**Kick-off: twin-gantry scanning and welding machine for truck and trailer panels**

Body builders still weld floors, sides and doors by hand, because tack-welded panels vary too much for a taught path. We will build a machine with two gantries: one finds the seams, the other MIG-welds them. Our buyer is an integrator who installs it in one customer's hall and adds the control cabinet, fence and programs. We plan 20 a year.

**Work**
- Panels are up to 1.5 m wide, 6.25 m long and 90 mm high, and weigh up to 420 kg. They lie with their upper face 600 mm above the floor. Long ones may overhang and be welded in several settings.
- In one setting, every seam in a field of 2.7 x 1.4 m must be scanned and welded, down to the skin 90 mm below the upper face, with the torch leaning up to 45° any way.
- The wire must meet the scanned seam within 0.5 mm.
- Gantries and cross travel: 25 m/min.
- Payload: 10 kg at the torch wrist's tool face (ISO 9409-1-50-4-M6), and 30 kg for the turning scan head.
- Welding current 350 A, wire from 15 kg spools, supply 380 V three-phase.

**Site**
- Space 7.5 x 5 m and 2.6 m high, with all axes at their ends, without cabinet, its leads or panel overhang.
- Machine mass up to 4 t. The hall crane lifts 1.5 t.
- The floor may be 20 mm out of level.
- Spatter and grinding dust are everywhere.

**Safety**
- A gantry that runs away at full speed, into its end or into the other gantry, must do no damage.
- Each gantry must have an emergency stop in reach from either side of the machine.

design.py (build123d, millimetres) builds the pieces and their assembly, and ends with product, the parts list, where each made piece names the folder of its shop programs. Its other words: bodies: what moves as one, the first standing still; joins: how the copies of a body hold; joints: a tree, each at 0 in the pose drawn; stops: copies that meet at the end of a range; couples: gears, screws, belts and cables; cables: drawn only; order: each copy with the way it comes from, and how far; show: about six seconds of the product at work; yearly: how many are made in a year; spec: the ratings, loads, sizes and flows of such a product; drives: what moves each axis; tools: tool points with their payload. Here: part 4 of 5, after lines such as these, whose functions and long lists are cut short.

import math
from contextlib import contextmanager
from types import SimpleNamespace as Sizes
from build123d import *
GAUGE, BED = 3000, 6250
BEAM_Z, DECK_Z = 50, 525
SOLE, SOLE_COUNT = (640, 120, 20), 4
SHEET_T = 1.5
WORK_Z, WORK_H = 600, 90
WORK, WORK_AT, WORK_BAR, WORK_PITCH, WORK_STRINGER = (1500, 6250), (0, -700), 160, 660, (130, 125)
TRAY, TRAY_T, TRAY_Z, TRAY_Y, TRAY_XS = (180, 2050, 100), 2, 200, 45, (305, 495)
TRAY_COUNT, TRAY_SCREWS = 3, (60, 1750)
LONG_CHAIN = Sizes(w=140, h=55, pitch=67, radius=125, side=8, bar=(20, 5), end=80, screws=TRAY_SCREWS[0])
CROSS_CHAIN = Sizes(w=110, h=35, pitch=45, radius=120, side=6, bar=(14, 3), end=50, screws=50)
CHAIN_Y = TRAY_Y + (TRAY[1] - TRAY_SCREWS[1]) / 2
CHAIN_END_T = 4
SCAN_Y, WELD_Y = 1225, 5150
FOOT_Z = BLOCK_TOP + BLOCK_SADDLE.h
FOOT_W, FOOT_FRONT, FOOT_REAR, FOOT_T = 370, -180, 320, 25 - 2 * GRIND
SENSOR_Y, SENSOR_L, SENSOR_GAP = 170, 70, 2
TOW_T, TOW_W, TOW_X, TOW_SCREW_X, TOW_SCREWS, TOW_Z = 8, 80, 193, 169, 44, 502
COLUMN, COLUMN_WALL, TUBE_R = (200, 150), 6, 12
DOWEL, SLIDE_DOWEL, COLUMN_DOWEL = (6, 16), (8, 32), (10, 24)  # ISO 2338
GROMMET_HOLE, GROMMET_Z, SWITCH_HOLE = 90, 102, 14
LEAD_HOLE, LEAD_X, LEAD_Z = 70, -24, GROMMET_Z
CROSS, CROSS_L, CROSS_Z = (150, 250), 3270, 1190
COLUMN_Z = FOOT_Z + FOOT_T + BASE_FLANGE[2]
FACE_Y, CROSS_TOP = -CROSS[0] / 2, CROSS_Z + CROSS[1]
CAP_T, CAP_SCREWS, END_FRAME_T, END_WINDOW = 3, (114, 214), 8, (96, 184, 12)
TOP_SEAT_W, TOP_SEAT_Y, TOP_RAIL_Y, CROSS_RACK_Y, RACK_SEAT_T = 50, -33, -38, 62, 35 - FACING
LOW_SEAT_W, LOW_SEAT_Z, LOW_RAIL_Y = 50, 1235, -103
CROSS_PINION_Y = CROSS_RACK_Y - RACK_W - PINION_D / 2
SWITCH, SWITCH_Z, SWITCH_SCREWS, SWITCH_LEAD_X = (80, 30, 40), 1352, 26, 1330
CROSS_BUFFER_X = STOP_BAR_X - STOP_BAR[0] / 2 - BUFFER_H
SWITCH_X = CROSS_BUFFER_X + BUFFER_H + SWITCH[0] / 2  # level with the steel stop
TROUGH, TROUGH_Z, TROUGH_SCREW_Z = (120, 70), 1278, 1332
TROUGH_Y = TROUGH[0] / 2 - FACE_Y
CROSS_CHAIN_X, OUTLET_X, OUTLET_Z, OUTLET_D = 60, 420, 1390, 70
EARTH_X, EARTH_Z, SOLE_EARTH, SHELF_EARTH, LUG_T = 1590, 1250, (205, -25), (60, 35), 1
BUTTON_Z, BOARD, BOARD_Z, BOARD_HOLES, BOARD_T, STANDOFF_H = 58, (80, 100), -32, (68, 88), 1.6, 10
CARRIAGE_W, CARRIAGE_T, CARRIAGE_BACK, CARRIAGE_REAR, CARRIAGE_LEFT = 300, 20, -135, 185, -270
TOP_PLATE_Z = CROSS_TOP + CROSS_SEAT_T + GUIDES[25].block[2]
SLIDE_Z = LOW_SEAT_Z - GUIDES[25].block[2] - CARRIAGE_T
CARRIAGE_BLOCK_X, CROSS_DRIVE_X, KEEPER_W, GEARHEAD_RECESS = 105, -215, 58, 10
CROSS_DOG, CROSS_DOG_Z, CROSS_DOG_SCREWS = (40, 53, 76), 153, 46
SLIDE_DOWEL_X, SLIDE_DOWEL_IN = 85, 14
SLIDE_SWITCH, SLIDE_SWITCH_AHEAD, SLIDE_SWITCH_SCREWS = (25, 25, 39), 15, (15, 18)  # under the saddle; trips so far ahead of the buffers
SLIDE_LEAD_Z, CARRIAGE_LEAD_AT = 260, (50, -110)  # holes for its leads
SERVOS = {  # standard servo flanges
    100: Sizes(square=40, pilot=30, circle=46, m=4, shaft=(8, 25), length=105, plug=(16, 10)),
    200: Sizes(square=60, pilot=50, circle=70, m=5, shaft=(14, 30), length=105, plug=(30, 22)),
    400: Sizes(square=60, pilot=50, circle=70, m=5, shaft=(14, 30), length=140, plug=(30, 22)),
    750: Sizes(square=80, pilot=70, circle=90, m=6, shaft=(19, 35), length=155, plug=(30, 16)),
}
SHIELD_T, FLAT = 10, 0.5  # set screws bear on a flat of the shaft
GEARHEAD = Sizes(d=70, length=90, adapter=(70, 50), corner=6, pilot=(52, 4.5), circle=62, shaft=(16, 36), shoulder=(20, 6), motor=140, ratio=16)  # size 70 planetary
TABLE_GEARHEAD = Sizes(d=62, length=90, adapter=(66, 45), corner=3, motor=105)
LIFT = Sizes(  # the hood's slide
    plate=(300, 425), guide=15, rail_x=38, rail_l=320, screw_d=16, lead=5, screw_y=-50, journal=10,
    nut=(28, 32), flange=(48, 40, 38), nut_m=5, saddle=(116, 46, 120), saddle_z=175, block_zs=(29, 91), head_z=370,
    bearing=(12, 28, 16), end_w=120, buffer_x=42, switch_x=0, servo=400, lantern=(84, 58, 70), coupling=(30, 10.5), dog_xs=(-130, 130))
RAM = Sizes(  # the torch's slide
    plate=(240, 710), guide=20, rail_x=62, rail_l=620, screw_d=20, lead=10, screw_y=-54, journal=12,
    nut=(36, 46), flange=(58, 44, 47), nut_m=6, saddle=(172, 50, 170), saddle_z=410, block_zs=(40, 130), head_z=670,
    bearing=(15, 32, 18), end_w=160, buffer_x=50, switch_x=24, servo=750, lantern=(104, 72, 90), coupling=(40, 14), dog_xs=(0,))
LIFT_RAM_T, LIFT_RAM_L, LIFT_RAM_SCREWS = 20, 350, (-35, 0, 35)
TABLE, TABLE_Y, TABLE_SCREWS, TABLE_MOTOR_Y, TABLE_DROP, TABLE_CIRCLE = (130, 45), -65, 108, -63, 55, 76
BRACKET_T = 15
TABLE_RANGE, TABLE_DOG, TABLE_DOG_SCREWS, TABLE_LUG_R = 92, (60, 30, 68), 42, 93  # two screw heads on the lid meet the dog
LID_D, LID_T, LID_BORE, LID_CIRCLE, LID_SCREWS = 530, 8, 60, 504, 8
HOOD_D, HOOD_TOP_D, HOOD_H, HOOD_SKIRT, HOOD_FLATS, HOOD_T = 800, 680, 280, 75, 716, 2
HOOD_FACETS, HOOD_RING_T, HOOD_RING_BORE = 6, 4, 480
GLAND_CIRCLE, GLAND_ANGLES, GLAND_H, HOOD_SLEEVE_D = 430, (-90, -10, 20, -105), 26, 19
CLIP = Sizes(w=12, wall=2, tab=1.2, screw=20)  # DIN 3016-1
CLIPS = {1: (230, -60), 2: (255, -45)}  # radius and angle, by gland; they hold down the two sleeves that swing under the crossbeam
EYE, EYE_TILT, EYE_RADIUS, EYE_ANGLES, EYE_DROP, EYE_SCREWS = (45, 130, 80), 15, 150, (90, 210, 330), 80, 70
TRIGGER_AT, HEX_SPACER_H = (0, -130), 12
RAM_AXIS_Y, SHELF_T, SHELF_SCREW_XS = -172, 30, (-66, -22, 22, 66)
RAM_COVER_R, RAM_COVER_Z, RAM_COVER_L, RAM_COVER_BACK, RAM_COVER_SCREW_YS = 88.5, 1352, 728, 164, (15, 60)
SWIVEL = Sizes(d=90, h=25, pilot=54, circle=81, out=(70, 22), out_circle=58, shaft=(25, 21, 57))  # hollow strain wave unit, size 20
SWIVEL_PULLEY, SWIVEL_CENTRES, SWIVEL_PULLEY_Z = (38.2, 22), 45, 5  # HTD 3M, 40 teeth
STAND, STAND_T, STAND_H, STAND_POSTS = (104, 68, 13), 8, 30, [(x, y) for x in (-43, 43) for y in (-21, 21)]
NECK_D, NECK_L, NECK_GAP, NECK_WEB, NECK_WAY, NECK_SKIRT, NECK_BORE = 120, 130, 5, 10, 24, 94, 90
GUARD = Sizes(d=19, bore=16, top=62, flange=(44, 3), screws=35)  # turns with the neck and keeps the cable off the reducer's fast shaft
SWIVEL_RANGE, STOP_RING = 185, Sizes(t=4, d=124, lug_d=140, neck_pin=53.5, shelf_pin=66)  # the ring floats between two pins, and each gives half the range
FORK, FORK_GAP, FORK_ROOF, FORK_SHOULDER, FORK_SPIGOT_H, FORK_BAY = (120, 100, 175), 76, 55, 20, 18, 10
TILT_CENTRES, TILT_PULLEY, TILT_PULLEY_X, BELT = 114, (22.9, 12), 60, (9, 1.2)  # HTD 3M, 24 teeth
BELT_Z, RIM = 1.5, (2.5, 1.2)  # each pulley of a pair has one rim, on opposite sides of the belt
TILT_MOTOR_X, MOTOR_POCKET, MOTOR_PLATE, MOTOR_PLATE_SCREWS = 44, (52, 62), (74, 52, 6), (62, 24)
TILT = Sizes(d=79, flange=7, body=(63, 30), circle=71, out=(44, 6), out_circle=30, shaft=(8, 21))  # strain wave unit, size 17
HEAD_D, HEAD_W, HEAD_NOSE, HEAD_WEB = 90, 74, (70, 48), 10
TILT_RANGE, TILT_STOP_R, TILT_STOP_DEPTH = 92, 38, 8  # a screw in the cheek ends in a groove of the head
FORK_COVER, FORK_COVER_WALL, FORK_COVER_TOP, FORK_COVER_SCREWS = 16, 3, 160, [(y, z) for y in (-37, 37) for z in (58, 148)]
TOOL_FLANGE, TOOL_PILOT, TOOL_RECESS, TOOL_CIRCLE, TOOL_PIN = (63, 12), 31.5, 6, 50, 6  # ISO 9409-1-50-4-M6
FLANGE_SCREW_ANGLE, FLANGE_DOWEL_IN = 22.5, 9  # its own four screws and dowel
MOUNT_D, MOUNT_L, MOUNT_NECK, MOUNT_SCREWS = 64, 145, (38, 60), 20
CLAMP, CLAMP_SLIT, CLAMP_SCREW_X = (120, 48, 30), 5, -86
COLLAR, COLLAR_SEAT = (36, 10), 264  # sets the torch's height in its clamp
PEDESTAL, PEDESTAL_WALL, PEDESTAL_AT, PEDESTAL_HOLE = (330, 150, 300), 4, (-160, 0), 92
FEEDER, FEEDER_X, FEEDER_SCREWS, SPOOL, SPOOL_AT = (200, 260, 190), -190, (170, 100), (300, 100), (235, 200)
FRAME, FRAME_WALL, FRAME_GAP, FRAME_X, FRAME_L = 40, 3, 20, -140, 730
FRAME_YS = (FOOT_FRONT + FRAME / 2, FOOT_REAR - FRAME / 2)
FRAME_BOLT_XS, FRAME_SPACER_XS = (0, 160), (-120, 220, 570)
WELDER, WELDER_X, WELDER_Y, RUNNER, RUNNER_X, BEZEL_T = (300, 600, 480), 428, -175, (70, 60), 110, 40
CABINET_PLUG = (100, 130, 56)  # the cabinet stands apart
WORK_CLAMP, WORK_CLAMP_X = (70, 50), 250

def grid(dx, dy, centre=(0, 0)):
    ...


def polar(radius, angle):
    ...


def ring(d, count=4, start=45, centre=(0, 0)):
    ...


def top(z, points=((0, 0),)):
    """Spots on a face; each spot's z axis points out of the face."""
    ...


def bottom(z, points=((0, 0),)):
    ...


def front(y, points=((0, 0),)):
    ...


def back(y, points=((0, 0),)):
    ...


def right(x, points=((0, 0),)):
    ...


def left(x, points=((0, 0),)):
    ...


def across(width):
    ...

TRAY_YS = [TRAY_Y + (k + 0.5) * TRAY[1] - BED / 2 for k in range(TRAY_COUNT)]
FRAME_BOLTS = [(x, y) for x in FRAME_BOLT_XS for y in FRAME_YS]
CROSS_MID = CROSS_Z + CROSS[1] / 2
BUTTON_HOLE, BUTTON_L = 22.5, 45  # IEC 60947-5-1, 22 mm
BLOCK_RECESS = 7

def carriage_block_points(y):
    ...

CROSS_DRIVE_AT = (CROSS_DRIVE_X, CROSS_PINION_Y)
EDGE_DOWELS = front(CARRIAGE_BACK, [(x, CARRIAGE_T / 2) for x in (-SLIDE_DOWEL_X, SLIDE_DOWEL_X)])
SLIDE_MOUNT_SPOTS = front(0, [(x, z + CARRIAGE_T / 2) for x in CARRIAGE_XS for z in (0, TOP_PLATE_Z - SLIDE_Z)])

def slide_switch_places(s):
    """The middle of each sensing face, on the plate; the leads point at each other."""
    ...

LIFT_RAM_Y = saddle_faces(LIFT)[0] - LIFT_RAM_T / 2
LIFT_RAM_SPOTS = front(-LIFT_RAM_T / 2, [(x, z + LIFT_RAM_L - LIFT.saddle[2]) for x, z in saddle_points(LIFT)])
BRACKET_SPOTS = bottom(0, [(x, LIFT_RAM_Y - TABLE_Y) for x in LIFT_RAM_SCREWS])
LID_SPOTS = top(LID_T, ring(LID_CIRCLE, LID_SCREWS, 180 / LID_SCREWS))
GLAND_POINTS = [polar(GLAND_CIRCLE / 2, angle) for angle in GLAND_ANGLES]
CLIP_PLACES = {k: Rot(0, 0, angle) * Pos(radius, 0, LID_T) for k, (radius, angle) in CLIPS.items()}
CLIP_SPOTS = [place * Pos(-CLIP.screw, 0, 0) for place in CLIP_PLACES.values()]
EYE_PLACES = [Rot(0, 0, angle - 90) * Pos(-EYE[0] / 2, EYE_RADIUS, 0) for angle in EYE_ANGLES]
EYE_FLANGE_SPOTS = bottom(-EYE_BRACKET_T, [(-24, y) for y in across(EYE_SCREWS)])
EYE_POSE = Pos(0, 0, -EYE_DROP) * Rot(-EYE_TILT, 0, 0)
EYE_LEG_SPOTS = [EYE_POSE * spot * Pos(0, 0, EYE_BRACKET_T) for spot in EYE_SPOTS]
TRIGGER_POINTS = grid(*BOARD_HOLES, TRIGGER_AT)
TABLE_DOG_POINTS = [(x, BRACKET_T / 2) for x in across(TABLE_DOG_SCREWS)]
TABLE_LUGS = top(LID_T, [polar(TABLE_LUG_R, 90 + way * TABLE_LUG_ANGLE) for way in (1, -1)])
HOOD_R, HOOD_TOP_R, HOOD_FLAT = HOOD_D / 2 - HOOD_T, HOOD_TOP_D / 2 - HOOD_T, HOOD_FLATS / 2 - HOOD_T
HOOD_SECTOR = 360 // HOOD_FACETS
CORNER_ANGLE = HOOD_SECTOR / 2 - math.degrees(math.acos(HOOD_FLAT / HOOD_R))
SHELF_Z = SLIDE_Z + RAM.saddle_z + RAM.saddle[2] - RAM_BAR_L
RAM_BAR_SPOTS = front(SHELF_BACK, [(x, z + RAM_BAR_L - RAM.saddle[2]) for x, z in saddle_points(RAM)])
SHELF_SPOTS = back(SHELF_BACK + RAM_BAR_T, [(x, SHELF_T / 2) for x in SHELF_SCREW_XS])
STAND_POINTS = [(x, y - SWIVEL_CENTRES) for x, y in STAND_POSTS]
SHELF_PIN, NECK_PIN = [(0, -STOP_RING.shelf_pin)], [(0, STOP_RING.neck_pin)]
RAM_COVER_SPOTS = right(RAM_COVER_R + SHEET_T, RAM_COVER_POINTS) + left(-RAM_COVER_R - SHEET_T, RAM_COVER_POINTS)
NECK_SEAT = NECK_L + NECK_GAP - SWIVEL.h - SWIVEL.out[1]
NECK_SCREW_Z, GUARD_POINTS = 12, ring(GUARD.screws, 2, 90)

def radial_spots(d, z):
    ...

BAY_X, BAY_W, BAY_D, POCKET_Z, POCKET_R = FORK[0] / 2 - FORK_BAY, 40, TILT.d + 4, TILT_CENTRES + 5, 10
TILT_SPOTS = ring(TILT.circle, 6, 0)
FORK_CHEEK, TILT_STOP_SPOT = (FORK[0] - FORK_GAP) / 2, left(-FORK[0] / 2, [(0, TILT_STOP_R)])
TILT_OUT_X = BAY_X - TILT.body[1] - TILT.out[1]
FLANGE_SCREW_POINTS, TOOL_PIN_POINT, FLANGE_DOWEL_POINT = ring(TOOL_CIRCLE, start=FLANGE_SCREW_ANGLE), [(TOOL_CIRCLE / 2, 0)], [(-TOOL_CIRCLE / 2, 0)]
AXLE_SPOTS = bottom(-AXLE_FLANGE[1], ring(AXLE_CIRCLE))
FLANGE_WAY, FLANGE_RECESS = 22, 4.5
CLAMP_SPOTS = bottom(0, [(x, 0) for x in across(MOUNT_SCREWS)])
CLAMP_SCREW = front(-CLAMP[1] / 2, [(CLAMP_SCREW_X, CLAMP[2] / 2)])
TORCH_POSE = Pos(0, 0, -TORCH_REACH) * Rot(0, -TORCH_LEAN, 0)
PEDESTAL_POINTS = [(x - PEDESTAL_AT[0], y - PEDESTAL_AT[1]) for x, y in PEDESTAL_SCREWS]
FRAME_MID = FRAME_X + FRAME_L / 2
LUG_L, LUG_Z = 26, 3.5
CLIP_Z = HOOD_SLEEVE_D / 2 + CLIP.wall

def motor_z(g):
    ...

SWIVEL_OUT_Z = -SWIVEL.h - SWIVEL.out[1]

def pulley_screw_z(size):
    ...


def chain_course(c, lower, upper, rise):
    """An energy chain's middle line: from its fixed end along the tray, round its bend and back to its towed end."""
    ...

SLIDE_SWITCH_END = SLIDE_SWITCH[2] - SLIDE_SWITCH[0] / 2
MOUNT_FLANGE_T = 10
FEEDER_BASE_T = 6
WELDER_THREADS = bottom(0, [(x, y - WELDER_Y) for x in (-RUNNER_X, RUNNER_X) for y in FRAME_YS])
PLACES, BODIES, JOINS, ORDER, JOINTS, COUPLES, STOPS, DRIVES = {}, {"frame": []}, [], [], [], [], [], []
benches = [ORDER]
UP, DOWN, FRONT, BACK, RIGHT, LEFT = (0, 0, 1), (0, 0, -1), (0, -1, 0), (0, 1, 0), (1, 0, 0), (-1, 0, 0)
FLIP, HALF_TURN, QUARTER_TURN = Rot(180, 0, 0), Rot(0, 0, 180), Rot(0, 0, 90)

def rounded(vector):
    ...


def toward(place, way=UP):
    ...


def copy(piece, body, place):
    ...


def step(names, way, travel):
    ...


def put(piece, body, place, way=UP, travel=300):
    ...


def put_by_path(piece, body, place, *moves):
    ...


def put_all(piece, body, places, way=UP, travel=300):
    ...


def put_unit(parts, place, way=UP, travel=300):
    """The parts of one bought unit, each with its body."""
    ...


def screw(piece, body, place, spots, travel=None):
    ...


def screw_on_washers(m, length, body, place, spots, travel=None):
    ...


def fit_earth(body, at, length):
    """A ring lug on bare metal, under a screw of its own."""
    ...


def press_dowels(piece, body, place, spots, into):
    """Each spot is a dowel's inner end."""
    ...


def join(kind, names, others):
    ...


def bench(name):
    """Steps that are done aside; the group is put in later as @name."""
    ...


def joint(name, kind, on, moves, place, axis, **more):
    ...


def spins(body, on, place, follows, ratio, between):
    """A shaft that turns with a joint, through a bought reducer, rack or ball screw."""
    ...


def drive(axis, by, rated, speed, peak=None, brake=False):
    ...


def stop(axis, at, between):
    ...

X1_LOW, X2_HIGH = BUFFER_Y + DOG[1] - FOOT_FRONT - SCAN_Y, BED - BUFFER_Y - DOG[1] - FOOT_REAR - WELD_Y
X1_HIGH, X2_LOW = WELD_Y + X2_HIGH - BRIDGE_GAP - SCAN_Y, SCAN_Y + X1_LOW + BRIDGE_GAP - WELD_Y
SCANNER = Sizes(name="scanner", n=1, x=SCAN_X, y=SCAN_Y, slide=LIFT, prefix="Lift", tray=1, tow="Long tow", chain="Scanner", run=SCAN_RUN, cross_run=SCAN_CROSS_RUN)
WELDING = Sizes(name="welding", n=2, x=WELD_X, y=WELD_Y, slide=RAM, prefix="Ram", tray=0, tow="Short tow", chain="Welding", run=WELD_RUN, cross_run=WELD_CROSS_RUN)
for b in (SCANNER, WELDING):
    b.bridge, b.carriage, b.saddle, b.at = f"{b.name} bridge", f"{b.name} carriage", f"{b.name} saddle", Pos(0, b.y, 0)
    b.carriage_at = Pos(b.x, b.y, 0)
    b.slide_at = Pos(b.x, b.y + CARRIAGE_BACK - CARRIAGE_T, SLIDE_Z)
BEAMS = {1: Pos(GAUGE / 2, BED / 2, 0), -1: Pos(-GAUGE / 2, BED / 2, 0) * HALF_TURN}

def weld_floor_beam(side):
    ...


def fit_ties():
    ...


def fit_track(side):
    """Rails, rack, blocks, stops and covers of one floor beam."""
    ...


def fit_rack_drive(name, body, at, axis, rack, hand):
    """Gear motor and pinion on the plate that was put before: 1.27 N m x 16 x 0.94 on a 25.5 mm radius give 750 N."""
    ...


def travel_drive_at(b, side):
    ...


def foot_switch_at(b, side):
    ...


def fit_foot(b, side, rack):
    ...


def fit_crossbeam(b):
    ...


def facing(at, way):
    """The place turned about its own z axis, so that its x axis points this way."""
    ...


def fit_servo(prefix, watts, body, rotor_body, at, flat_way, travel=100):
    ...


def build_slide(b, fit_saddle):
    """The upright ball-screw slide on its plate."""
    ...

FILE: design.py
def fit_carriage(b, slide):
    at, body, axis = b.carriage_at, b.carriage, f"Y{b.n}"
    top_at, keeper_at = at * Pos(0, 0, TOP_PLATE_Z), at * Pos(0, 0, SLIDE_Z)
    with bench(f"{b.name} carriage top") as group:
        plate = put("Carriage top", body, top_at)
        press_dowels("Slide dowel", body, top_at, [spot * Pos(0, 0, -SLIDE_DOWEL_IN) for spot in EDGE_DOWELS], plate)
        b.cross_motor_at = top_at * Pos(*CROSS_DRIVE_AT, CARRIAGE_T - GEARHEAD_RECESS) * QUARTER_TURN
        fit_rack_drive(f"{b.name} cross", body, b.cross_motor_at, axis, b.rack, 1)
    step([group], UP, 200)
    screw("Cap screw M6x20", body, top_at, top(CARRIAGE_T - BLOCK_RECESS, carriage_block_points(TOP_RAIL_Y)))
    put("Carriage keeper", body, keeper_at, DOWN, 100)
    screw("Cap screw M6x20", body, keeper_at, bottom(BLOCK_RECESS, carriage_block_points(LOW_RAIL_Y)))
    step([slide], FRONT, 200)
    screw("Cap screw M8x35", body, b.slide_at, SLIDE_MOUNT_SPOTS)
    half = CROSS_BUFFER_X - b.slide.dog_xs[-1] - CROSS_DOG[0] / 2
    joint(axis, "slide", b.bridge, body, top_at, RIGHT, range=[-half - b.x, half - b.x])
    stop(axis, -half - b.x, [b.dogs[0], b.cross_buffers[0]])
    stop(axis, half - b.x, [b.dogs[-1], b.cross_buffers[1]])


LIFT_RAM_AT = SCANNER.slide_at * Pos(0, LIFT_RAM_Y, LIFT.saddle_z + LIFT.saddle[2] - LIFT_RAM_L)
TABLE_AT = LIFT_RAM_AT * Pos(0, TABLE_Y - LIFT_RAM_Y, -BRACKET_T)
LID_AT = TABLE_AT * Pos(0, 0, -TABLE_DROP - LID_T)
TRIGGER_BOARD_AT = LID_AT * bottom(-HEX_SPACER_H, [TRIGGER_AT])[0]


def fit_lift_saddle():
    saddle = put("Lift saddle", SCANNER.saddle, SCANNER.slide_at * Pos(0, 0, LIFT.saddle_z), FRONT, 100)
    put("Lift ram", SCANNER.saddle, LIFT_RAM_AT, FRONT, 100)
    screw("Cap screw M4x70", SCANNER.saddle, LIFT_RAM_AT, LIFT_RAM_SPOTS)
    return saddle


def fit_hood():
    body, motor_at, rim = SCANNER.saddle, TABLE_AT * Pos(0, TABLE_MOTOR_Y, 0), LID_AT * Pos(0, 0, -HOOD_H) * Rot(0, 0, 30)
    put("Table bracket", body, TABLE_AT, DOWN, 100)
    screw("Sunk screw M6x30", body, TABLE_AT, BRACKET_SPOTS)
    dog = put("Table dog", body, TABLE_AT * Pos(0, TABLE[0] / 2, 0), BACK, 50)
    screw("Cap screw M6x45", body, TABLE_AT, back(TABLE[0] / 2 + TABLE_DOG[1], TABLE_DOG_POINTS))
    parts = [("Table housing", body, TABLE_AT), ("Table gearhead", body, motor_at), ("Table adapter", body, motor_at), ("Table ring", "hood", TABLE_AT), ("Table motor", body, motor_at), ("Table rotor", "hood rotor", motor_at)]
    *_, table, motor, rotor = step([copy(*part) for part in parts], FRONT, 200)
    screw("Cap screw M6x60", body, TABLE_AT, bottom(-TABLE[1], grid(TABLE_SCREWS, TABLE_SCREWS)))
    with bench("sensor lid") as lid:
        put("Hood lid", "hood", LID_AT)
        lugs = screw("Cap screw M8x16", "hood", LID_AT, TABLE_LUGS)
        screw("Cable gland", "hood", LID_AT, top(LID_T, GLAND_POINTS), 15)
        put_all("Cable clip", "hood", [LID_AT * place for place in CLIP_PLACES.values()], UP, 30)
        screw("Button screw M5x8", "hood", LID_AT * Pos(0, 0, CLIP.tab), CLIP_SPOTS)
        for place in (LID_AT * place for place in EYE_PLACES):
            put("Sensor bracket", "hood", place, DOWN, 100)
            screw("Cap screw M5x10", "hood", place, EYE_FLANGE_SPOTS)
            put("Line sensor", "hood", place * EYE_POSE, DOWN, 100)
            screw("Cap screw M5x10", "hood", place, EYE_LEG_SPOTS)
        screw("Hex spacer", "hood", LID_AT, bottom(0, TRIGGER_POINTS), 10)
        put("Trigger board", "hood", TRIGGER_BOARD_AT, DOWN, 50)
        screw("Cap screw M3x8", "hood", TRIGGER_BOARD_AT, top(BOARD_T, grid(*BOARD_HOLES)))
    step([lid], DOWN, 50)
    screw("Cap screw M6x20", "hood", LID_AT, bottom(0, ring(TABLE_CIRCLE, 6)))
    with bench("hood shell") as shell:
        hoop = put("Hood ring", "hood", LID_AT)
        sectors = [rim * Rot(0, 0, HOOD_SECTOR * k) for k in range(HOOD_FACETS)]
        cones = [put("Hood cone", "hood", sector, DOWN) for sector in sectors]
        join("weld", hoop, cones)
        facets = [put("Hood facet", "hood", sector * Pos(HOOD_FLAT, 0, 0), DOWN) for sector in sectors]
        for k, sector in enumerate(sectors):
            corner = put("Hood corner", "hood", sector * Rot(0, 0, HOOD_SECTOR / 2) * Pos(polar(HOOD_R, CORNER_ANGLE)[0], 0, 0), DOWN)
            join("weld", facets[k], [cones[k - 1], cones[k]])
            join("weld", corner, [facets[k], facets[(k + 1) % HOOD_FACETS]])
    step([shell], DOWN, 200)
    screw("Button screw M4x12", "hood", LID_AT, LID_SPOTS)
    joint("R", "hinge", body, "hood", TABLE_AT, UP, range=[-TABLE_RANGE, TABLE_RANGE])
    for way, lug in zip((-1, 1), lugs):
        stop("R", way * TABLE_RANGE, [lug, dog])
    spins("hood rotor", body, motor_at, "R", -50, [rotor, table])
    drive("R", [motor, rotor], 28, 180)


SHELF_AT = WELDING.slide_at * Pos(0, RAM_AXIS_Y, SHELF_Z - SLIDE_Z)
NECK_AT = SHELF_AT * Pos(0, 0, SWIVEL_OUT_Z - NECK_SEAT)
WRIST_AT = NECK_AT * Pos(0, 0, -FORK[2])
FLANGE_AT = WRIST_AT * Pos(0, 0, -HEAD_NOSE[1])
CLAMP_AT = FLANGE_AT * Pos(0, 0, -TOOL_FLANGE[1] - MOUNT_L - CLAMP[2])
TORCH_AT = CLAMP_AT * TORCH_POSE
SWIVEL_MOTOR_AT = SHELF_AT * Pos(0, -SWIVEL_CENTRES, SHELF_T + STAND_H + STAND_T) * QUARTER_TURN
TILT_MOTOR_AT = WRIST_AT * left(TILT_MOTOR_X, [(0, TILT_CENTRES)])[0] * QUARTER_TURN


def fit_ram_saddle():
    saddle = put("Ram saddle", WELDING.saddle, WELDING.slide_at * Pos(0, 0, RAM.saddle_z), FRONT, 100)
    with bench("ram") as group:
        put("Ram bar", WELDING.saddle, SHELF_AT)
        shelf = put("Swivel shelf", WELDING.saddle, SHELF_AT, FRONT, 100)
        WELDING.shelf_pin, = press_dowels("Dowel", WELDING.saddle, SHELF_AT, bottom(DOWEL[1] - STOP_RING.t, SHELF_PIN), shelf)
        screw("Sunk screw M8x30", WELDING.saddle, SHELF_AT, SHELF_SPOTS)
        WELDING.ram_earth_at = fit_earth(WELDING.saddle, SHELF_AT * Pos(*SHELF_EARTH, SHELF_T) * HALF_TURN, 12)
    step([group], FRONT, 100)
    screw("Cap screw M5x75", WELDING.saddle, SHELF_AT, RAM_BAR_SPOTS)
    return saddle


def fit_pulley(piece, body, at, size, seat, way):
    """seat: the radius at which its set screw bears."""
    pulley = put(piece, body, at, way, 40)
    screw("Set screw M4x5", body, at, right(seat + 5, [(0, pulley_screw_z(size))]), 15)
    return pulley


def belt_stage(rotor_body, on, at, input_body, pulleys, belt):
    joint(rotor_body, "hinge", on, rotor_body, at, toward(at))
    COUPLES.append({"follows": rotor_body, "drive": input_body, "between": pulleys, "belt": belt})


def fit_swivel():
    body, pulley_z = WELDING.saddle, SHELF_T + SWIVEL_PULLEY_Z
    _, output, generator = put_unit({"Swivel reducer": body, "Swivel output": "wrist", "Swivel generator": "swivel input"}, SHELF_AT, DOWN, 100)
    screw("Cap screw M4x35", body, SHELF_AT, bottom(-SWIVEL.h, ring(SWIVEL.circle, 6, 0)))
    driven = fit_pulley("Swivel pulley", "swivel input", SHELF_AT * Pos(0, 0, pulley_z), SWIVEL_PULLEY, SWIVEL.shaft[0] / 2, UP)
    put_all("Stand post", body, [SHELF_AT * spot for spot in top(SHELF_T, STAND_POINTS)], UP, 50)
    plate_at = SHELF_AT * Pos(0, -SWIVEL_CENTRES, SHELF_T + STAND_H)
    with bench("swivel motor") as group:
        put("Swivel motor plate", body, plate_at)
        motor = fit_servo("Swivel", 200, body, "swivel rotor", SWIVEL_MOTOR_AT, FRONT)
        driver = fit_pulley("Swivel motor pulley", "swivel rotor", facing(SHELF_AT * Pos(0, -SWIVEL_CENTRES, pulley_z), FRONT), SWIVEL_PULLEY, SERVOS[200].shaft[0] / 2 - FLAT, DOWN)
    belt = put("Swivel belt", body, SHELF_AT * Pos(0, -SWIVEL_CENTRES / 2, pulley_z + BELT_Z) * QUARTER_TURN, UP, 50)
    step([group], UP, 100)
    screw_on_washers(5, 50, body, plate_at, top(STAND_T, STAND_POSTS), 700)
    guard_at = NECK_AT * Pos(0, 0, NECK_SEAT - NECK_WEB)
    with bench("neck") as group:
        press_dowels("Dowel", "wrist", NECK_AT, top(NECK_L + STOP_RING.t - DOWEL[1], NECK_PIN), put("Wrist neck", "wrist", NECK_AT))
        put("Guard tube", "wrist", guard_at, DOWN, 220)
        screw("Button screw M4x12", "wrist", guard_at, bottom(-GUARD.flange[1], GUARD_POINTS), 90)
        hoop = put("Stop ring", "stop ring", NECK_AT * Pos(0, 0, NECK_L), UP, 100)
    step([group], DOWN, 150)
    screw("Cap screw M5x20", "wrist", NECK_AT, bottom(NECK_SEAT - NECK_WEB, ring(SWIVEL.out_circle, 6, 0)))
    joint("C", "hinge", body, "wrist", SHELF_AT, UP, range=[-SWIVEL_RANGE, SWIVEL_RANGE])
    # The ring lies loose on the neck. At half of the swivel's range the neck's pin reaches the end of its slot, and takes it along to the shelf's pin.
    joint("stop ring", "hinge", body, "stop ring", SHELF_AT, UP, range=list(across(SWIVEL_RANGE)), slack=True)
    for way in (-1, 1):
        stop("stop ring", way * SWIVEL_RANGE / 2, [hoop, WELDING.shelf_pin])
    spins("swivel input", body, SHELF_AT, "C", 51, [generator, output])
    belt_stage("swivel rotor", body, SWIVEL_MOTOR_AT, "swivel input", [driver, driven], belt)
    drive("C", motor, 25, 180, peak=56)


def fit_wrist():
    at, reducer_at = WRIST_AT, WRIST_AT * right(BAY_X)[0]
    axle_at = at * right(-FORK[0] / 2)[0]
    plate_at = at * right(TILT_MOTOR_X, [(0, TILT_CENTRES)])[0] * QUARTER_TURN
    with bench("tilt motor") as motor_group:
        put("Tilt motor plate", "wrist", plate_at)
        motor = fit_servo("Tilt", 100, "wrist", "tilt rotor", TILT_MOTOR_AT, DOWN, 40)
    with bench("tilt head") as head_group:
        head = put("Tilt head", "torch", at)
        _, outer = put_unit({"Axle bearing inner ring": "wrist", "Axle bearing outer ring": "torch"}, at * right(-HEAD_W / 2)[0], LEFT, 40)
        join("press", outer, head)
        press_dowels("Dowel", "torch", FLANGE_AT, bottom(FLANGE_DOWEL_IN, FLANGE_DOWEL_POINT), head)
    with bench("wrist") as wrist:
        put("Wrist fork", "wrist", at)
        step([head_group], DOWN, 120)
        _, output, generator = step([copy("Tilt reducer", "wrist", reducer_at), copy("Tilt output", "torch", reducer_at), copy("Tilt generator", "tilt input", facing(reducer_at, UP))], RIGHT, 60)
        screw("Cap screw M4x16", "wrist", at, right(BAY_X + TILT.flange, TILT_SPOTS))
        screw("Cap screw M5x20", "torch", at, left(TILT_OUT_X - HEAD_WEB, ring(TILT.out_circle, 6, 0)), 80)
        put("Tilt axle", "wrist", axle_at, LEFT, 60)
        screw("Cap screw M4x16", "wrist", axle_at, AXLE_SPOTS)
        pin, = screw("Cap screw M6x30", "wrist", at, TILT_STOP_SPOT)
        step([motor_group], RIGHT, 140)
        screw_on_washers(4, 16, "wrist", plate_at, top(MOTOR_PLATE[2], grid(*MOTOR_PLATE_SCREWS)))
        seat = TILT.shaft[0] / 2 - FLAT
        driven = fit_pulley("Tilt pulley", "tilt input", facing(at * right(TILT_PULLEY_X)[0], UP), TILT_PULLEY, seat, RIGHT)
        belt = put("Tilt belt", "wrist", at * right(TILT_PULLEY_X + BELT_Z, [(0, TILT_CENTRES / 2)])[0], RIGHT, 30)
        driver = fit_pulley("Tilt pulley", "tilt rotor", facing(at * left(TILT_PULLEY_X + TILT_PULLEY[1], [(0, TILT_CENTRES)])[0], DOWN), TILT_PULLEY, seat, RIGHT)
        for place in (at * turn * Pos(FORK[0] / 2, 0, 0) for turn in (Rot(0, 0, 0), HALF_TURN)):
            put("Fork cover", "wrist", place, toward(place, RIGHT), 40)
            screw("Cap screw M4x16", "wrist", place, right(8, FORK_COVER_SCREWS))
    step([wrist], DOWN, 60)
    for spot in radial_spots(NECK_D, NECK_SCREW_Z):
        screw("Sunk screw M5x25", "wrist", NECK_AT, [spot])
    mount_at = FLANGE_AT * Pos(0, 0, -TOOL_FLANGE[1])
    put("Tool flange", "torch", FLANGE_AT, DOWN, 50)
    screw("Cap screw M4x16", "torch", mount_at, bottom(FLANGE_RECESS, FLANGE_SCREW_POINTS))
    put("Crash mount", "torch", mount_at, DOWN, 50)
    screw("Cap screw M6x20", "torch", mount_at, bottom(-MOUNT_FLANGE_T, ring(TOOL_CIRCLE)), 160)
    clamp = put("Torch clamp", "torch", CLAMP_AT, DOWN, 50)
    screw("Cap screw M5x40", "torch", CLAMP_AT, CLAMP_SPOTS)
    join("clamp", clamp, put("Torch", "torch", TORCH_AT, toward(TORCH_AT), COLLAR_SEAT + 10))
    screw("Cap screw M5x40", "torch", CLAMP_AT, CLAMP_SCREW)
    cover_at = SHELF_AT * Pos(0, 0, RAM_COVER_Z - SHELF_Z)
    with bench("ram cover") as group:
        join("weld", put("Ram cover", WELDING.saddle, cover_at), put("Ram cover lid", WELDING.saddle, cover_at * Pos(0, 0, RAM_COVER_L), UP, 20))
        screw("Lid grommet", WELDING.saddle, cover_at, top(RAM_COVER_L), 20)
    step([group], FRONT, 300)
    for spots in (RAM_COVER_SPOTS[:3], RAM_COVER_SPOTS[3:]):
        screw("Button screw M5x10", WELDING.saddle, cover_at, spots)
    joint("B", "hinge", "wrist", "torch", at, RIGHT, range=[-TILT_RANGE, TILT_RANGE])
    for way in (-1, 1):
        stop("B", way * TILT_RANGE, [head, pin])
    spins("tilt input", "wrist", reducer_at, "B", -50, [generator, output])
    belt_stage("tilt rotor", "wrist", at * right(0, [(0, TILT_CENTRES)])[0], "tilt input", [driver, driven], belt)
    drive("B", motor, 11, 90, brake=True)


FEEDER_AT = WELDING.carriage_at * Pos(FEEDER_X, PEDESTAL_AT[1], TOP_PLATE_Z + CARRIAGE_T + PEDESTAL[2])
WELDER_AT = Pos(GAUGE / 2 + WELDER_X, WELD_Y + WELDER_Y, FOOT_Z + FOOT_T + 2 * FRAME + FRAME_GAP)


def fit_welding_set():
    at = WELDING.carriage_at * Pos(*PEDESTAL_AT, TOP_PLATE_Z + CARRIAGE_T + PEDESTAL[2] / 2)
    put_by_path("Feeder pedestal", WELDING.carriage, at, [0, 0, 150], [9, 0, 0], [0, 0, 200])  # a step aside for the motor's socket
    screw("Cap screw M6x16", WELDING.carriage, at, top(PEDESTAL_WALL - PEDESTAL[2] / 2, PEDESTAL_POINTS))
    step([copy("Wire feeder", WELDING.carriage, FEEDER_AT), copy("Wire spool", WELDING.carriage, FEEDER_AT * right(-SPOOL[1] / 2, [SPOOL_AT])[0])], UP, 100)
    screw("Cap screw M6x20", WELDING.carriage, FEEDER_AT, top(FEEDER_BASE_T, grid(*FEEDER_SCREWS)))
    screw("Nylon nut M6", WELDING.carriage, FEEDER_AT, bottom(-PEDESTAL_WALL, grid(*FEEDER_SCREWS)), 12)
    at, body, storey = Pos(GAUGE / 2, WELD_Y, FOOT_Z + FOOT_T + FRAME / 2), WELDING.bridge, FRAME + FRAME_GAP
    side_at = at * Pos(FRAME_SPACER_XS[-1], sum(FRAME_YS) / 2, 0)
    with bench("platform") as platform:
        lower_side = put("Platform side", body, side_at * QUARTER_TURN)
        lower = put_all("Lower platform rail", body, [at * Pos(FRAME_MID, y, 0) for y in FRAME_YS])
        spacers = [put_all("Platform spacer", body, [at * Pos(x, y, storey / 2) * Rot(0, 90, 0) for x in FRAME_SPACER_XS]) for y in FRAME_YS]
        middle = put("Platform spacer", body, side_at * Pos(0, 0, storey / 2) * Rot(0, 90, 0))
        upper = put_all("Upper platform rail", body, [at * Pos(FRAME_MID, y, storey) for y in FRAME_YS])
        upper_side = put("Platform side", body, side_at * Pos(0, 0, storey) * QUARTER_TURN)
        join("weld", lower_side, lower + [middle])
        join("weld", upper_side, upper + [middle])
        for k in range(2):
            join("weld", spacers[k], [lower[k], upper[k]])
        put_unit(dict.fromkeys(("Power source", "Power source bezel", "Power source fascia", "Power source panel"), body), WELDER_AT)
        screw("Cap screw M8x16", body, WELDER_AT, [spot * Pos(0, 0, FRAME_WALL) for spot in WELDER_THREADS], 130)
    step([platform], RIGHT, 800)
    screw("Cap screw M8x16", body, at, top(FRAME_WALL - FRAME / 2, FRAME_BOLTS), 130)


def fit_trays():
    for x in TRAY_XS:
        for y in TRAY_YS:
            place = BEAMS[1] * Pos(x, y, TRAY_Z)
            put("Chain tray", "frame", place)
            screw("Button screw M5x8", "frame", place, top(TRAY_T, [p for p in grid(*TRAY_SCREWS) if y != TRAY_YS[0] or p[1] > 0]))


def fit_chains(b):
    b.chain_at = Pos(GAUGE / 2 + TRAY_XS[b.tray], CHAIN_Y, TRAY_Z + TRAY_T)
    b.cross_chain_at = b.at * Pos(CROSS_CHAIN_X, TROUGH_Y, TROUGH_Z + SHEET_T) * QUARTER_TURN
    for name, c, at, run, fixed, towed in ((f"{b.chain} chain", LONG_CHAIN, b.chain_at, b.run, "frame", b.bridge), (f"{b.chain} cross chain", CROSS_CHAIN, b.cross_chain_at, b.cross_run, b.bridge, b.carriage)):
        lower, upper, rise = run
        put_unit({f"{name} bed": fixed, f"{name} loop": towed}, at)
        benches[-1][-1] = {"put": benches[-1][-1]["put"], "in_place": "threaded"}
        screw("Button screw M5x12", fixed, at, top(CHAIN_END_T, [(x, 0) for x in across(c.screws)]))
        screw("Button screw M5x10", towed, at, top(2 * c.radius + rise + CHAIN_END_T, [(x, lower - upper) for x in across(c.screws)]))
    screw("Nylon nut M5", b.bridge, b.cross_chain_at, bottom(-SHEET_T, [(x, 0) for x in across(CROSS_CHAIN.screws)]), 15)


for side in (1, -1):
    weld_floor_beam(side)
post_caps = fit_ties()
fit_trays()
tracks = {side: fit_track(side) for side in (1, -1)}
feet = {(b.n, side): fit_foot(b, side, tracks[side][0]) for b in (SCANNER, WELDING) for side in (1, -1)}
for b, fit_saddle in ((SCANNER, fit_lift_saddle), (WELDING, fit_ram_saddle)):
    fit_crossbeam(b)
    fit_carriage(b, build_slide(b, fit_saddle))
    fit_chains(b)
fit_hood()
fit_swivel()
fit_wrist()
fit_welding_set()
SCANNER.plug_at, WELDING.plug_at = Pos(700, -640, 0), Pos(540, -600, 0)
put_all("Cabinet plug", "frame", [SCANNER.plug_at, WELDING.plug_at], FRONT, 300)
FRAME_EARTH_AT = fit_earth("frame", Pos(-GAUGE / 2 - SOLE_EARTH[0], SOLE[1] / 2 - SOLE_EARTH[1], BEAM_Z) * Rot(0, 0, -90), 12)
workpiece = put("Workpiece", "frame", Pos(*WORK_AT, WORK_Z - WORK_H), FRONT, 7000)
join("rests", workpiece, post_caps)
WORK_CLAMP_AT = front(WORK_AT[1], [(WORK_CLAMP_X, WORK_Z - WORK_H / 2)])[0]
join("magnet", put("Work clamp", "frame", WORK_CLAMP_AT, FRONT, 50), workpiece)

joint("X1", "slide", "frame", SCANNER.bridge, SCANNER.at * Pos(0, 0, FOOT_Z), BACK, range=[X1_LOW, X1_HIGH], after={"X2": X2_HIGH})
joint("X2", "slide", "frame", WELDING.bridge, WELDING.at * Pos(0, 0, FOOT_Z), BACK, range=[X2_LOW, X2_HIGH], after={"X1": X1_LOW})
stop("X1", X1_LOW, [feet[1, 1][0], tracks[1][1][0]])
stop("X2", X2_HIGH, [feet[2, 1][1], tracks[1][1][1]])
stop("X1", X1_HIGH, [feet[1, 1][1], feet[2, 1][0]])
stop("X2", X2_LOW, [feet[2, 1][0], feet[1, 1][1]])
JOINTS.sort(key=lambda j: "X1 X2 Y1 Y2 Z1 Z2 R C B".find(j["name"]) % 100)

def placed(piece, shape):
    return [place * shape for place in PLACES[piece]]


# ================================================================ cables
# Supply rails; each line runs unbroken from one of the cabinet's two plugs to what it feeds:
#   380 V three-phase, 32 A breaker     the power source, 4 x 6 mm2
#   earth, 6 mm2                        a screw of its own on the frame, in each crossbeam and on the ram; the motors' earth cores bond carriages and heads
#   220 V servo outputs                 one driver and one hybrid cable (phases, earth, brake, encoder) for each motor:
#       X1 right, X1 left, X2 right, X2 left, Y1, Y2, Z1   400 W, 2.8 A, 8.4 A peak, 1.5 mm2
#       Z2   750 W, 4.8 A, 14.4 A peak, 1.5 mm2      R, C   200 W, 1.6 A, 4.8 A peak      B   100 W, 1.1 A, 3.3 A peak, 0.75 mm2
#   24 V 5 A brakes                     Z1, Z2 and B, each from its driver's brake output
#   24 V 3 A signals                    each junction board: two stop buttons, a switch on each foot, two for Y, two for Z, and the one between the bridges
#   24 V 2 A scanner                    trigger board and three line sensors, each with its own data cable
#   24 V command line                   the power source: arc start, voltage and wire speed out, arc established and crash switch back; the feeder hangs on the power source
#   welding current 350 A, 95 mm2       power source, feeder, torch; back by the work clamp and a lead with its own compartment in the chain
#   shielding gas                       a hose to the feeder's valve, then the torch pack
# Each stop button opens both channels of the cabinet's safety relay: arc and lasers go out, the drivers halt their motors and then lose torque, brakes set.
# A limit switch halts its axis in the same way. The tape round a trunk and the spatter sleeve on a line are each drawn as one more cable
CABLES = []
GREY, DARK, RED_LEAD, EARTH_LEAD = "#b9bcb8 rubber", "black rubber", "#a8322a rubber", "#9ab92c rubber"
SERVO_D, THIN_D, LEAD_D, MAINS_D, GAS_D, WELD_D, TORCH_CABLE_D = 11, 8, 5, 15, 10, 18, 20
WRAP_D, SLEEVE_T, LINER_R = 50, 1, 150
SENSOR_LINES = ("sensor 1", "sensor 2", "sensor 3")
LINES = {"work": WELD_D, "weld": WELD_D, "mains": MAINS_D, "gas": GAS_D,
         **dict.fromkeys(("right motor", "left motor", "cross motor", "slide motor", "table motor"), SERVO_D),
         **dict.fromkeys(("swivel motor", "tilt motor", "signals", "command", "feeder", "scanner", *SENSOR_LINES), THIN_D),
         **dict.fromkeys(("earth", "ram earth", "right switch", "gap switch", "low switch", "high switch"), LEAD_D)}
# The compartments of each chain, side by side, and the lines that lie on shelves above each other in them; the dividers are not drawn
SCANNER.trunk = ["right motor", "left motor", "cross motor", "slide motor", "table motor", "earth", "signals", "scanner", *SENSOR_LINES]
WELDING.trunk = ["work", "mains", "gas", "right motor, left motor", "cross motor, slide motor", "swivel motor, tilt motor", "earth, ram earth", "signals, command"]
SCANNER.loom = ["low switch, high switch", "cross motor", "slide motor", "table motor", "scanner, sensor 1", "sensor 2, sensor 3"]
WELDING.loom = ["low switch, high switch", "cross motor", "slide motor", "swivel motor, tilt motor", "ram earth, feeder", "gas", "weld"]
# Lines that leave the right column by its back, and those that enter there.
SCANNER.leaving, SCANNER.entering = ["right motor"], ["right switch", "gap switch"]
WELDING.leaving, WELDING.entering = ["work", "mains", "right motor", "command"], ["weld", "feeder", "right switch"]
TRUNK_Y, LOOM_Y, LOOM_R = -10, -24, 80  # in the column, and along the crossbeam
SOCKETS = {"signals": (0, -34), "left stop": (-16, 34), "right stop": (16, 34),  # on the junction board
           **{f"{name} switch": at for name, at in zip(("near", "far", "right", "left", "low", "high", "gap"), [(x, y) for y in (20, 4) for x in (-27, -9, 9, 27)])}}
TRIGGER_SOCKETS = {"supply": (0, 0), 0: (0, -38), 1: (-26, 24), 2: (26, 24)}


def via(body, place, *points):
    return [(body, (place * Pos(*point)).position) for point in points]


def course(corners, radius):
    """Stations (body, point, direction) along straight runs with round corners; short runs give smaller radii."""
    points = [point for _, point in corners]
    stations = [(corners[0][0], points[0], (points[1] - points[0]).normalized())]
    runs = [b - a for a, b in zip(points, points[1:])]
    tans = [0] + [math.tan(math.radians(a.get_angle(b)) / 2) for a, b in zip(runs, runs[1:])] + [0]
    for k, (body, corner) in enumerate(corners[1:-1], 1):
        come, go = runs[k - 1].normalized(), runs[k].normalized()
        if tans[k] < 0.01:
            stations.append((body, corner, go))
            continue
        r = min(radius, runs[k - 1].length / (tans[k - 1] + tans[k]), runs[k].length / (tans[k] + tans[k + 1]))
        crown = corner + (go - come).normalized() * r * (math.hypot(1, tans[k]) - 1)
        arc = [(corner - come * r * tans[k], come), (crown, (come + go).normalized()), (corner + go * r * tans[k], go)]
        stations += [(body, point, way) for point, way in arc[::1 if tans[k] > 0.6 else 2]]
    return stations + [(corners[-1][0], points[-1], runs[-1].normalized())]


def along_chain(c, run, at, fixed, towed):
    whole = chain_course(c, *run)
    edges = whole.order_edges()
    spots = [(fixed, edges[0], 0), (fixed, edges[0], 0.1)] + [(towed, edges[1], u / 4) for u in range(5)] + [(towed, edge, 1) for edge in edges[2:-2]]
    spots += [(towed, whole, 1 - 230 / whole.length), (towed, whole, 1)]
    return [(body, (at * Pos(0, (edge @ u).X, (edge @ u).Y)).position, Vector(toward(at, (0, (edge % u).X, (edge % u).Y)))) for body, edge, u in spots]


def lines_of(compartments):
    return [name for compartment in compartments for name in compartment.split(", ")]


def in_chain(c, compartments):
    """Each line's place; the width that is left over gives the dividers and the play."""
    stacks = [compartment.split(", ") for compartment in compartments]
    widths = [max(LINES[name] for name in stack) for stack in stacks]
    gap = (c.w - 2 * c.side - sum(widths)) / len(widths)
    xs = [c.side - c.w / 2 + sum(widths[:k]) + (k + 0.5) * gap + w / 2 for k, w in enumerate(widths)]
    return {name: (x, (k - (len(stack) - 1) / 2) * (w + 3)) for stack, x, w in zip(stacks, xs, widths) for k, name in enumerate(stack)}


def bundled(*groups):
    """Each line's place in a round bundle: group by group, thick before thin, each as near to the middle as there is room."""
    places = {}
    for name in (name for group in groups for name in sorted(group, key=LINES.get, reverse=True)):
        spots = [spot for other, at in places.items() for spot in ring(LINES[name] + LINES[other] + 0.4, 72, 0, at)]
        free = [spot for spot in spots if all(math.dist(spot, at) >= (LINES[name] + LINES[other]) / 2 for other, at in places.items())]
        places[name] = min(free, key=lambda spot: round(math.hypot(*spot), 1), default=(-LINES[name] / 3, 0))
    return places


def beside(stations, side, offset):
    """One cable of a loom, beside its middle line."""
    moved = []
    for body, point, way in stations:
        side = (side - way * side.dot(way)).normalized()
        moved.append((body, point + side * offset[0] + way.cross(side) * offset[1], way))
    return moved


def loom(stations, side, places, names=None):
    return {name: beside(stations, Vector(side), places[name]) for name in names or places}


def backward(stations):
    return [(body, point, -way) for body, point, way in stations[::-1]]


def onward(stations, corners, radius):
    return stations[:-1] + course([stations[-1][:2]] + corners, radius)


def ahead(stations, length):
    body, point, way = stations[-1]
    return [(body, point + way * length)]


def cable(d, finish, stations):
    kept = [s for s, after in zip(stations, stations[1:]) if (after[1] - s[1]).length > d / 2] + stations[-1:]
    CABLES.append({"d": d, "finish": finish, "through": [[body, [round(v, 1) for v in point], rounded(way)] for body, point, way in kept]})


def lead(d, finish, corners, radius=None):
    cable(d, finish, course(corners, radius or 5 * d))


def sleeved(d, run, in_the_open, finish=DARK):
    """A grey line, in a spatter sleeve along its last part."""
    cable(d, GREY, run[:-1] + in_the_open)
    cable(d + 2 * SLEEVE_T, finish, in_the_open)


def socket(body, at, servo, length, run):
    """The last run of a motor's cable, up into its socket."""
    y, z = -servo.square / 2 - servo.plug[1] / 2 - SLEEVE_T, length - 0.7 * servo.square
    return via(body, at, (0, y, z - run), (0, y, z))


def travel_socket(body, at, run):
    return socket(body, at, SERVOS[400], motor_z(GEARHEAD) + GEARHEAD.motor, run)


def to_board(b, name):
    """The last run of a line along the crossbeam, into its socket."""
    return via(b.bridge, b.board_at, (*SOCKETS[name], 120), (*SOCKETS[name], BOARD_T))


def lay_trunk(b, floor, rise):
    """Plug, long chain and column. Gives each line as far as the column's back, or the crossbeam's inside."""
    names, column, h, z = lines_of(b.trunk), b.at * Pos(GAUGE / 2, 0, 0), CABINET_PLUG[2] / 2, COLUMN_Z + GROMMET_Z
    rising = [name for name in names if name not in b.leaving]
    low, high = bundled(b.leaving + b.entering, rising), bundled(rising + b.entering)
    tail = course(via("frame", b.chain_at, (0, TRAY_Y - CHAIN_Y, LONG_CHAIN.h / 2), (0, -280, LONG_CHAIN.h / 2)) + via("frame", Pos(0, 0, h), *floor) + via("frame", b.plug_at, (0, 220, h), (0, 0, h)), 400)
    cable(WRAP_D, GREY, tail[1:])
    on_floor = loom(tail[1:], RIGHT, bundled(names))
    if b is WELDING:  # the work lead leaves the trunk for its clamp
        to_clamp = via("frame", Pos(0, 0, WELD_D / 2), (WORK_CLAMP_X + 130, WORK_AT[1] + 200), (WORK_CLAMP_X, WORK_AT[1] - WORK_CLAMP[1] / 4))
        on_floor["work"] = onward(on_floor["work"][:-2], ahead(on_floor["work"][:-2], 70) + to_clamp + via("frame", WORK_CLAMP_AT, (0, -WORK_CLAMP[0] / 2, WORK_CLAMP[1] / 4)), 120)
    chain = along_chain(LONG_CHAIN, b.run, b.chain_at, "frame", b.bridge)
    in_tray = loom(chain[:-1], RIGHT, in_chain(LONG_CHAIN, b.trunk))
    b.swing = course(via(b.bridge, column, (rise[0][0], -LONG_CHAIN.end / 2, rise[0][2]), *rise, (COLUMN[0] / 2 + 100, TRUNK_Y, z), (COLUMN[0] / 2 + 4, TRUNK_Y, z)), 170)
    mouth, bend, way_out, way_up = b.swing[-1][:2], *via(b.bridge, column, (LEAD_X, TRUNK_Y, z), (LEAD_X, COLUMN[1] / 2 + 5, z), (LEAD_X, TRUNK_Y, z + 120))
    swing = loom(b.swing[1:], RIGHT, low)
    turned = {name: (run[-1][1].Y - mouth[1].Y, z - run[-1][1].Z) for name, run in swing.items()}
    out = loom(course([mouth, bend, way_out], LOOM_R)[1:], BACK, turned)
    up = loom(course([mouth, bend, way_up], LOOM_R)[1:-1], BACK, turned)
    entry = loom(course([way_out, bend, way_up], LOOM_R)[:-1], RIGHT, {name: (x, -y) for name, (x, y) in turned.items()})
    head = loom(course(via(b.bridge, column, (0, 0, CROSS_Z - 60), (0, 0, CROSS_MID), (-200, 0, CROSS_MID)), LOOM_R), RIGHT, high)
    runs = {name: backward(on_floor[name]) + in_tray[name] + swing[name] + (out[name] if name in b.leaving else up[name] + head[name]) for name in names}
    return runs | {name: entry[name] + head[name] for name in b.entering}


def lay_cross_loom(b, runs):
    """Along the crossbeam and through the cross chain. The slide's switch leads come from the junction board."""
    chain, names = along_chain(CROSS_CHAIN, b.cross_run, b.cross_chain_at, b.bridge, b.carriage), lines_of(b.loom)
    outlet = loom(course(via(b.bridge, b.at * Pos(OUTLET_X, 0, OUTLET_Z), (300, LOOM_Y), (0, LOOM_Y), (0, TROUGH_Y), (-LOOM_R - 10, TROUGH_Y)), LOOM_R), FRONT, bundled(names))
    in_trough = loom(chain, BACK, in_chain(CROSS_CHAIN, b.loom))
    for name in names:
        if name in SOCKETS:
            body, point, way = outlet[name][3]
            runs[name] = course(to_board(b, name)[::-1] + [(body, point - way * 60 - Vector(200, 0, 0)), (body, point - way * 60), (body, point)], 40)[:-1] + outlet[name][3:] + in_trough[name]
        else:
            runs[name] = runs[name] + outlet[name] + in_trough[name]


def wire_bridge(b, runs):
    """Travel motors, earth, switches and stop buttons."""
    body, left_foot = b.bridge, b.at * Pos(-GAUGE / 2, 0, FOOT_Z)
    run = runs["right motor"]
    sleeved(SERVO_D, run, onward(run[-1:], ahead(run, 110) + travel_socket(body, travel_drive_at(b, 1), 65), 50))
    z, low = COLUMN_Z + GROMMET_Z - FOOT_Z, CROSS_Z + 110
    coil = [(x + 60 * k * (x < -300), 30 * k + y, high) for k in range(3) for x, y, high in ((-200, 8, 20), (-600, 15, 20), (-600, 22, 340), (-200, 30, 340))][1:]  # spare length
    run = runs["left motor"]
    run = onward(run, ahead(run, 100) + via(body, b.at, (-1000, -3, low), (-GAUGE / 2, -3, low)) + via(body, left_foot, (0, -3, z), (-COLUMN[0] / 2 - 10, -3, z)), LOOM_R)
    sleeved(SERVO_D, run, onward(run[-1:], via(body, left_foot, (-200, 0, z), *coil, (-130, 314, 130)) + travel_socket(body, travel_drive_at(b, -1), 88), 140))
    run = runs["earth"][:-4]
    cable(LEAD_D, EARTH_LEAD, onward(run, ahead(run, 95) + via(body, b.earth_at, (60, 0, LUG_Z), (LUG_L, 0, LUG_Z)), 20))
    for name, at in (("signals", None), ("right switch", foot_switch_at(b, 1)), ("gap switch", getattr(b, "gap_switch_at", None))):
        if name in runs:
            run = onward(runs[name], ahead(runs[name], 100) + to_board(b, name), LOOM_R)
            if at:
                run = course(via(body, at, (0, 0, SENSOR_L), (0, 0, SENSOR_L + 70)) + ahead(backward(run), 25) + [run[0][:2]], 30)[:-1] + run
            cable(LINES[name], DARK if at else GREY, run)
    outside = via(body, foot_switch_at(b, -1), (0, 0, SENSOR_L), (0, 0, SENSOR_L + 60)) + via(body, left_foot, (-170, 110, z), (-170, 6, z), (-20, 6, z))
    lead(LEAD_D, DARK, outside + via(body, b.at, (-GAUGE / 2 - 20, 6, CROSS_Z + 40)) + to_board(b, "left switch"))
    lead(LEAD_D, DARK, via(body, b.at * Pos(-CROSS_L / 2, 0, CROSS_MID + BUTTON_Z), (BUTTON_L - CAP_T, 0, 0), (130, 0, 0)) + to_board(b, "left stop"))
    lead(LEAD_D, DARK, via(body, b.button_at, (0, 0, -BUTTON_L), (0, 0, -500)) + via(body, b.at, (1300, 40, CROSS_TOP - 15), (-1300, 40, CROSS_TOP - 15)) + to_board(b, "right stop"))
    for name, end, inward in (("near switch", 1, [(-1250, 30, SWITCH_Z)]), ("far switch", -1, [])):
        y, x = FACE_Y - SWITCH[1] / 2, end * SWITCH_LEAD_X
        lead(LEAD_D, DARK, via(body, b.at, (end * (SWITCH_X + SWITCH[0] / 2), y, SWITCH_Z), (x - end * 45, y, SWITCH_Z), (x, y - 12, SWITCH_Z), (x, 30 * end, SWITCH_Z), *inward) + to_board(b, name), 20)


def wire_carriage(b, runs):
    """The cross motor and the slide's switches. The other lines go flat over the carriage's top, and up behind the slide."""
    s, at, body = b.slide, b.carriage_at * Pos(0, 0, TOP_PLATE_Z + CARRIAGE_T), b.carriage
    run = runs["cross motor"]
    sleeved(SERVO_D, run, onward(run[-1:], ahead(run, 50) + via(body, at, (75, CROSS_PINION_Y, 40)) + travel_socket(body, b.cross_motor_at, 188), 40))
    for name, place, aside in zip(("low switch", "high switch"), slide_switch_places(s), across(LEAD_D + 1)):
        run, (x, y), front_y = runs[name], CARRIAGE_LEAD_AT, -SLIDE_SWITCH[1] / 2
        down = via(body, at, (x + aside, y, run[-1][1].Z - at.position.Z), (x + aside, y, SLIDE_Z + SLIDE_LEAD_Z + 30 - at.position.Z))
        through = via(body, b.slide_at, (s.switch_x + aside, CARRIAGE_T + 20, SLIDE_LEAD_Z), (s.switch_x + aside, front_y, SLIDE_LEAD_Z)) + via(body, b.slide_at * place, (0, front_y, SLIDE_SWITCH_END))
        cable(LEAD_D, DARK, onward(run, ahead(run, 22 + aside) + down + through, 3 * LEAD_D))
    z, x = CROSS_CHAIN.h / 2, CROSS_CHAIN.end / 2 + LOOM_R
    middle = course(via(body, at, (CROSS_CHAIN.end / 2, TROUGH_Y, z), (x, TROUGH_Y, z), (x, CARRIAGE_BACK + 30, z), (x, CARRIAGE_BACK + 30, z + LOOM_R)), LOOM_R)
    return loom(middle, BACK, in_chain(CROSS_CHAIN, b.loom))


HOOD_LOOPS = [  # what hangs free from over the slide down to the hood, about its axis
    [(-140, -140, 1560), (-220, -190, 1200), (-190, -260, 1090), (-50, -350, 1220)],
    [(-80, -150, 1600), (-170, -200, 1200)],
    [(-100, -170, 1580), (-190, -230, 1190)],
    [(-220, -90, 1600), (-300, -60, 1290), (-560, -100, 1190), (-400, -260, 1170), (-75, -305, 1240)]]
ARCH_CROWNS, ARCH_Z, CLIP_RUN = {1: (210, -130), 2: (265, -45)}, LID_T + GLAND_H + 3 * HOOD_SLEEVE_D, (-130, 50)  # from a clip to its gland, low enough to pass under the crossbeam


def wire_scanner():
    b, body = SCANNER, SCANNER.carriage
    runs = lay_trunk(b, [(1930, -300), (1500, -170), (1150, -230), (860, -260)], [(TRAY_XS[1], -125, TOW_Z + 28), (330, -85, 625)])
    cable(WRAP_D, GREY, b.swing[1:])
    lay_cross_loom(b, runs)
    wire_bridge(b, runs)
    rising, at, axis = wire_carriage(b, runs), b.carriage_at, Pos(b.x, LID_AT.position.Y, 0)
    run = rising["slide motor"]
    sleeved(SERVO_D, runs["slide motor"], onward(run, ahead(run, 50) + via(body, at, (90, -246, 1668)) + socket(body, b.motor_at, SERVOS[400], SERVOS[400].length, 85), 45))
    run, over = rising["table motor"], via(body, at, (60, -290, 1700))
    down = via(b.saddle, at, (-110, -370, 1400), (-110, -330, 1220)) + socket(b.saddle, TABLE_AT * Pos(0, TABLE_MOTOR_Y, 0), SERVOS[400], motor_z(TABLE_GEARHEAD) + TABLE_GEARHEAD.motor, 85)
    sleeved(SERVO_D, runs["table motor"], onward(run, ahead(run, 90) + over + down, 200))
    for k, (name, loop, gland) in enumerate(zip(("scanner", *SENSOR_LINES), HOOD_LOOPS, GLAND_POINTS)):
        run, over = rising[name], via(body, at, (10 * k, -310, 1690 + 12 * k))
        if k in CLIPS:
            arch = via("hood", LID_AT * CLIP_PLACES[k], *[(0, y, CLIP_Z) for y in CLIP_RUN]) + via("hood", LID_AT, (*ARCH_CROWNS[k], ARCH_Z), (*gland, ARCH_Z))
        else:
            arch = via("hood", LID_AT, (*gland, 125))
        hang = via(b.saddle, axis, *loop) + arch + via("hood", LID_AT, (*gland, LID_T + GLAND_H))
        outside = onward(run, ahead(run, 90 + 8 * k) + over + hang, 200)
        cable(THIN_D + 2 * SLEEVE_T, DARK, run)
        cable(HOOD_SLEEVE_D, DARK, outside[len(run) - 1:])
        if k:
            eye = LID_AT * EYE_PLACES[(2, 0, 1)[k - 1]] * EYE_POSE
            inside = via("hood", LID_AT, (*gland, -50), (*polar(310, GLAND_ANGLES[k] + (-5, 25, -25)[k - 1]), -85)) + via("hood", eye, (EYE[0] / 2, 170, 0), (EYE[0] / 2, EYE[1] / 2, 0))
        else:
            inside = via("hood", LID_AT, (*gland, -70)) + via("hood", TRIGGER_BOARD_AT, (*TRIGGER_SOCKETS["supply"], 58), (*TRIGGER_SOCKETS["supply"], BOARD_T))
        cable(THIN_D, GREY, runs[name][:-1] + onward(outside, inside, 45))
    for k, place in enumerate(EYE_PLACES):
        corners = via("hood", TRIGGER_BOARD_AT, (*TRIGGER_SOCKETS[k], BOARD_T), (*TRIGGER_SOCKETS[k], 45))
        lead(LEAD_D, DARK, corners + via("hood", LID_AT * place * EYE_POSE, (EYE[0] / 2, -EYE[1] / 2 - 40, 0), (EYE[0] / 2, -EYE[1] / 2, 0)))


# The torch pack hangs in one slack turn round the wrist and enters the torch in line; no bend of it is tighter than LINER_R.
TORCH_SOCKET, PACK_ENDS = (20, -FEEDER[1] / 2, 160), (200, 220)
PACK_LOOP = [(-60, -110, 1850), (20, -230, 1320), (100, -40, 960), (130, 180, 890), (120, 500, 940), (-180, 340, 1060), (-230, 250, 1100)]  # about the swivel axis
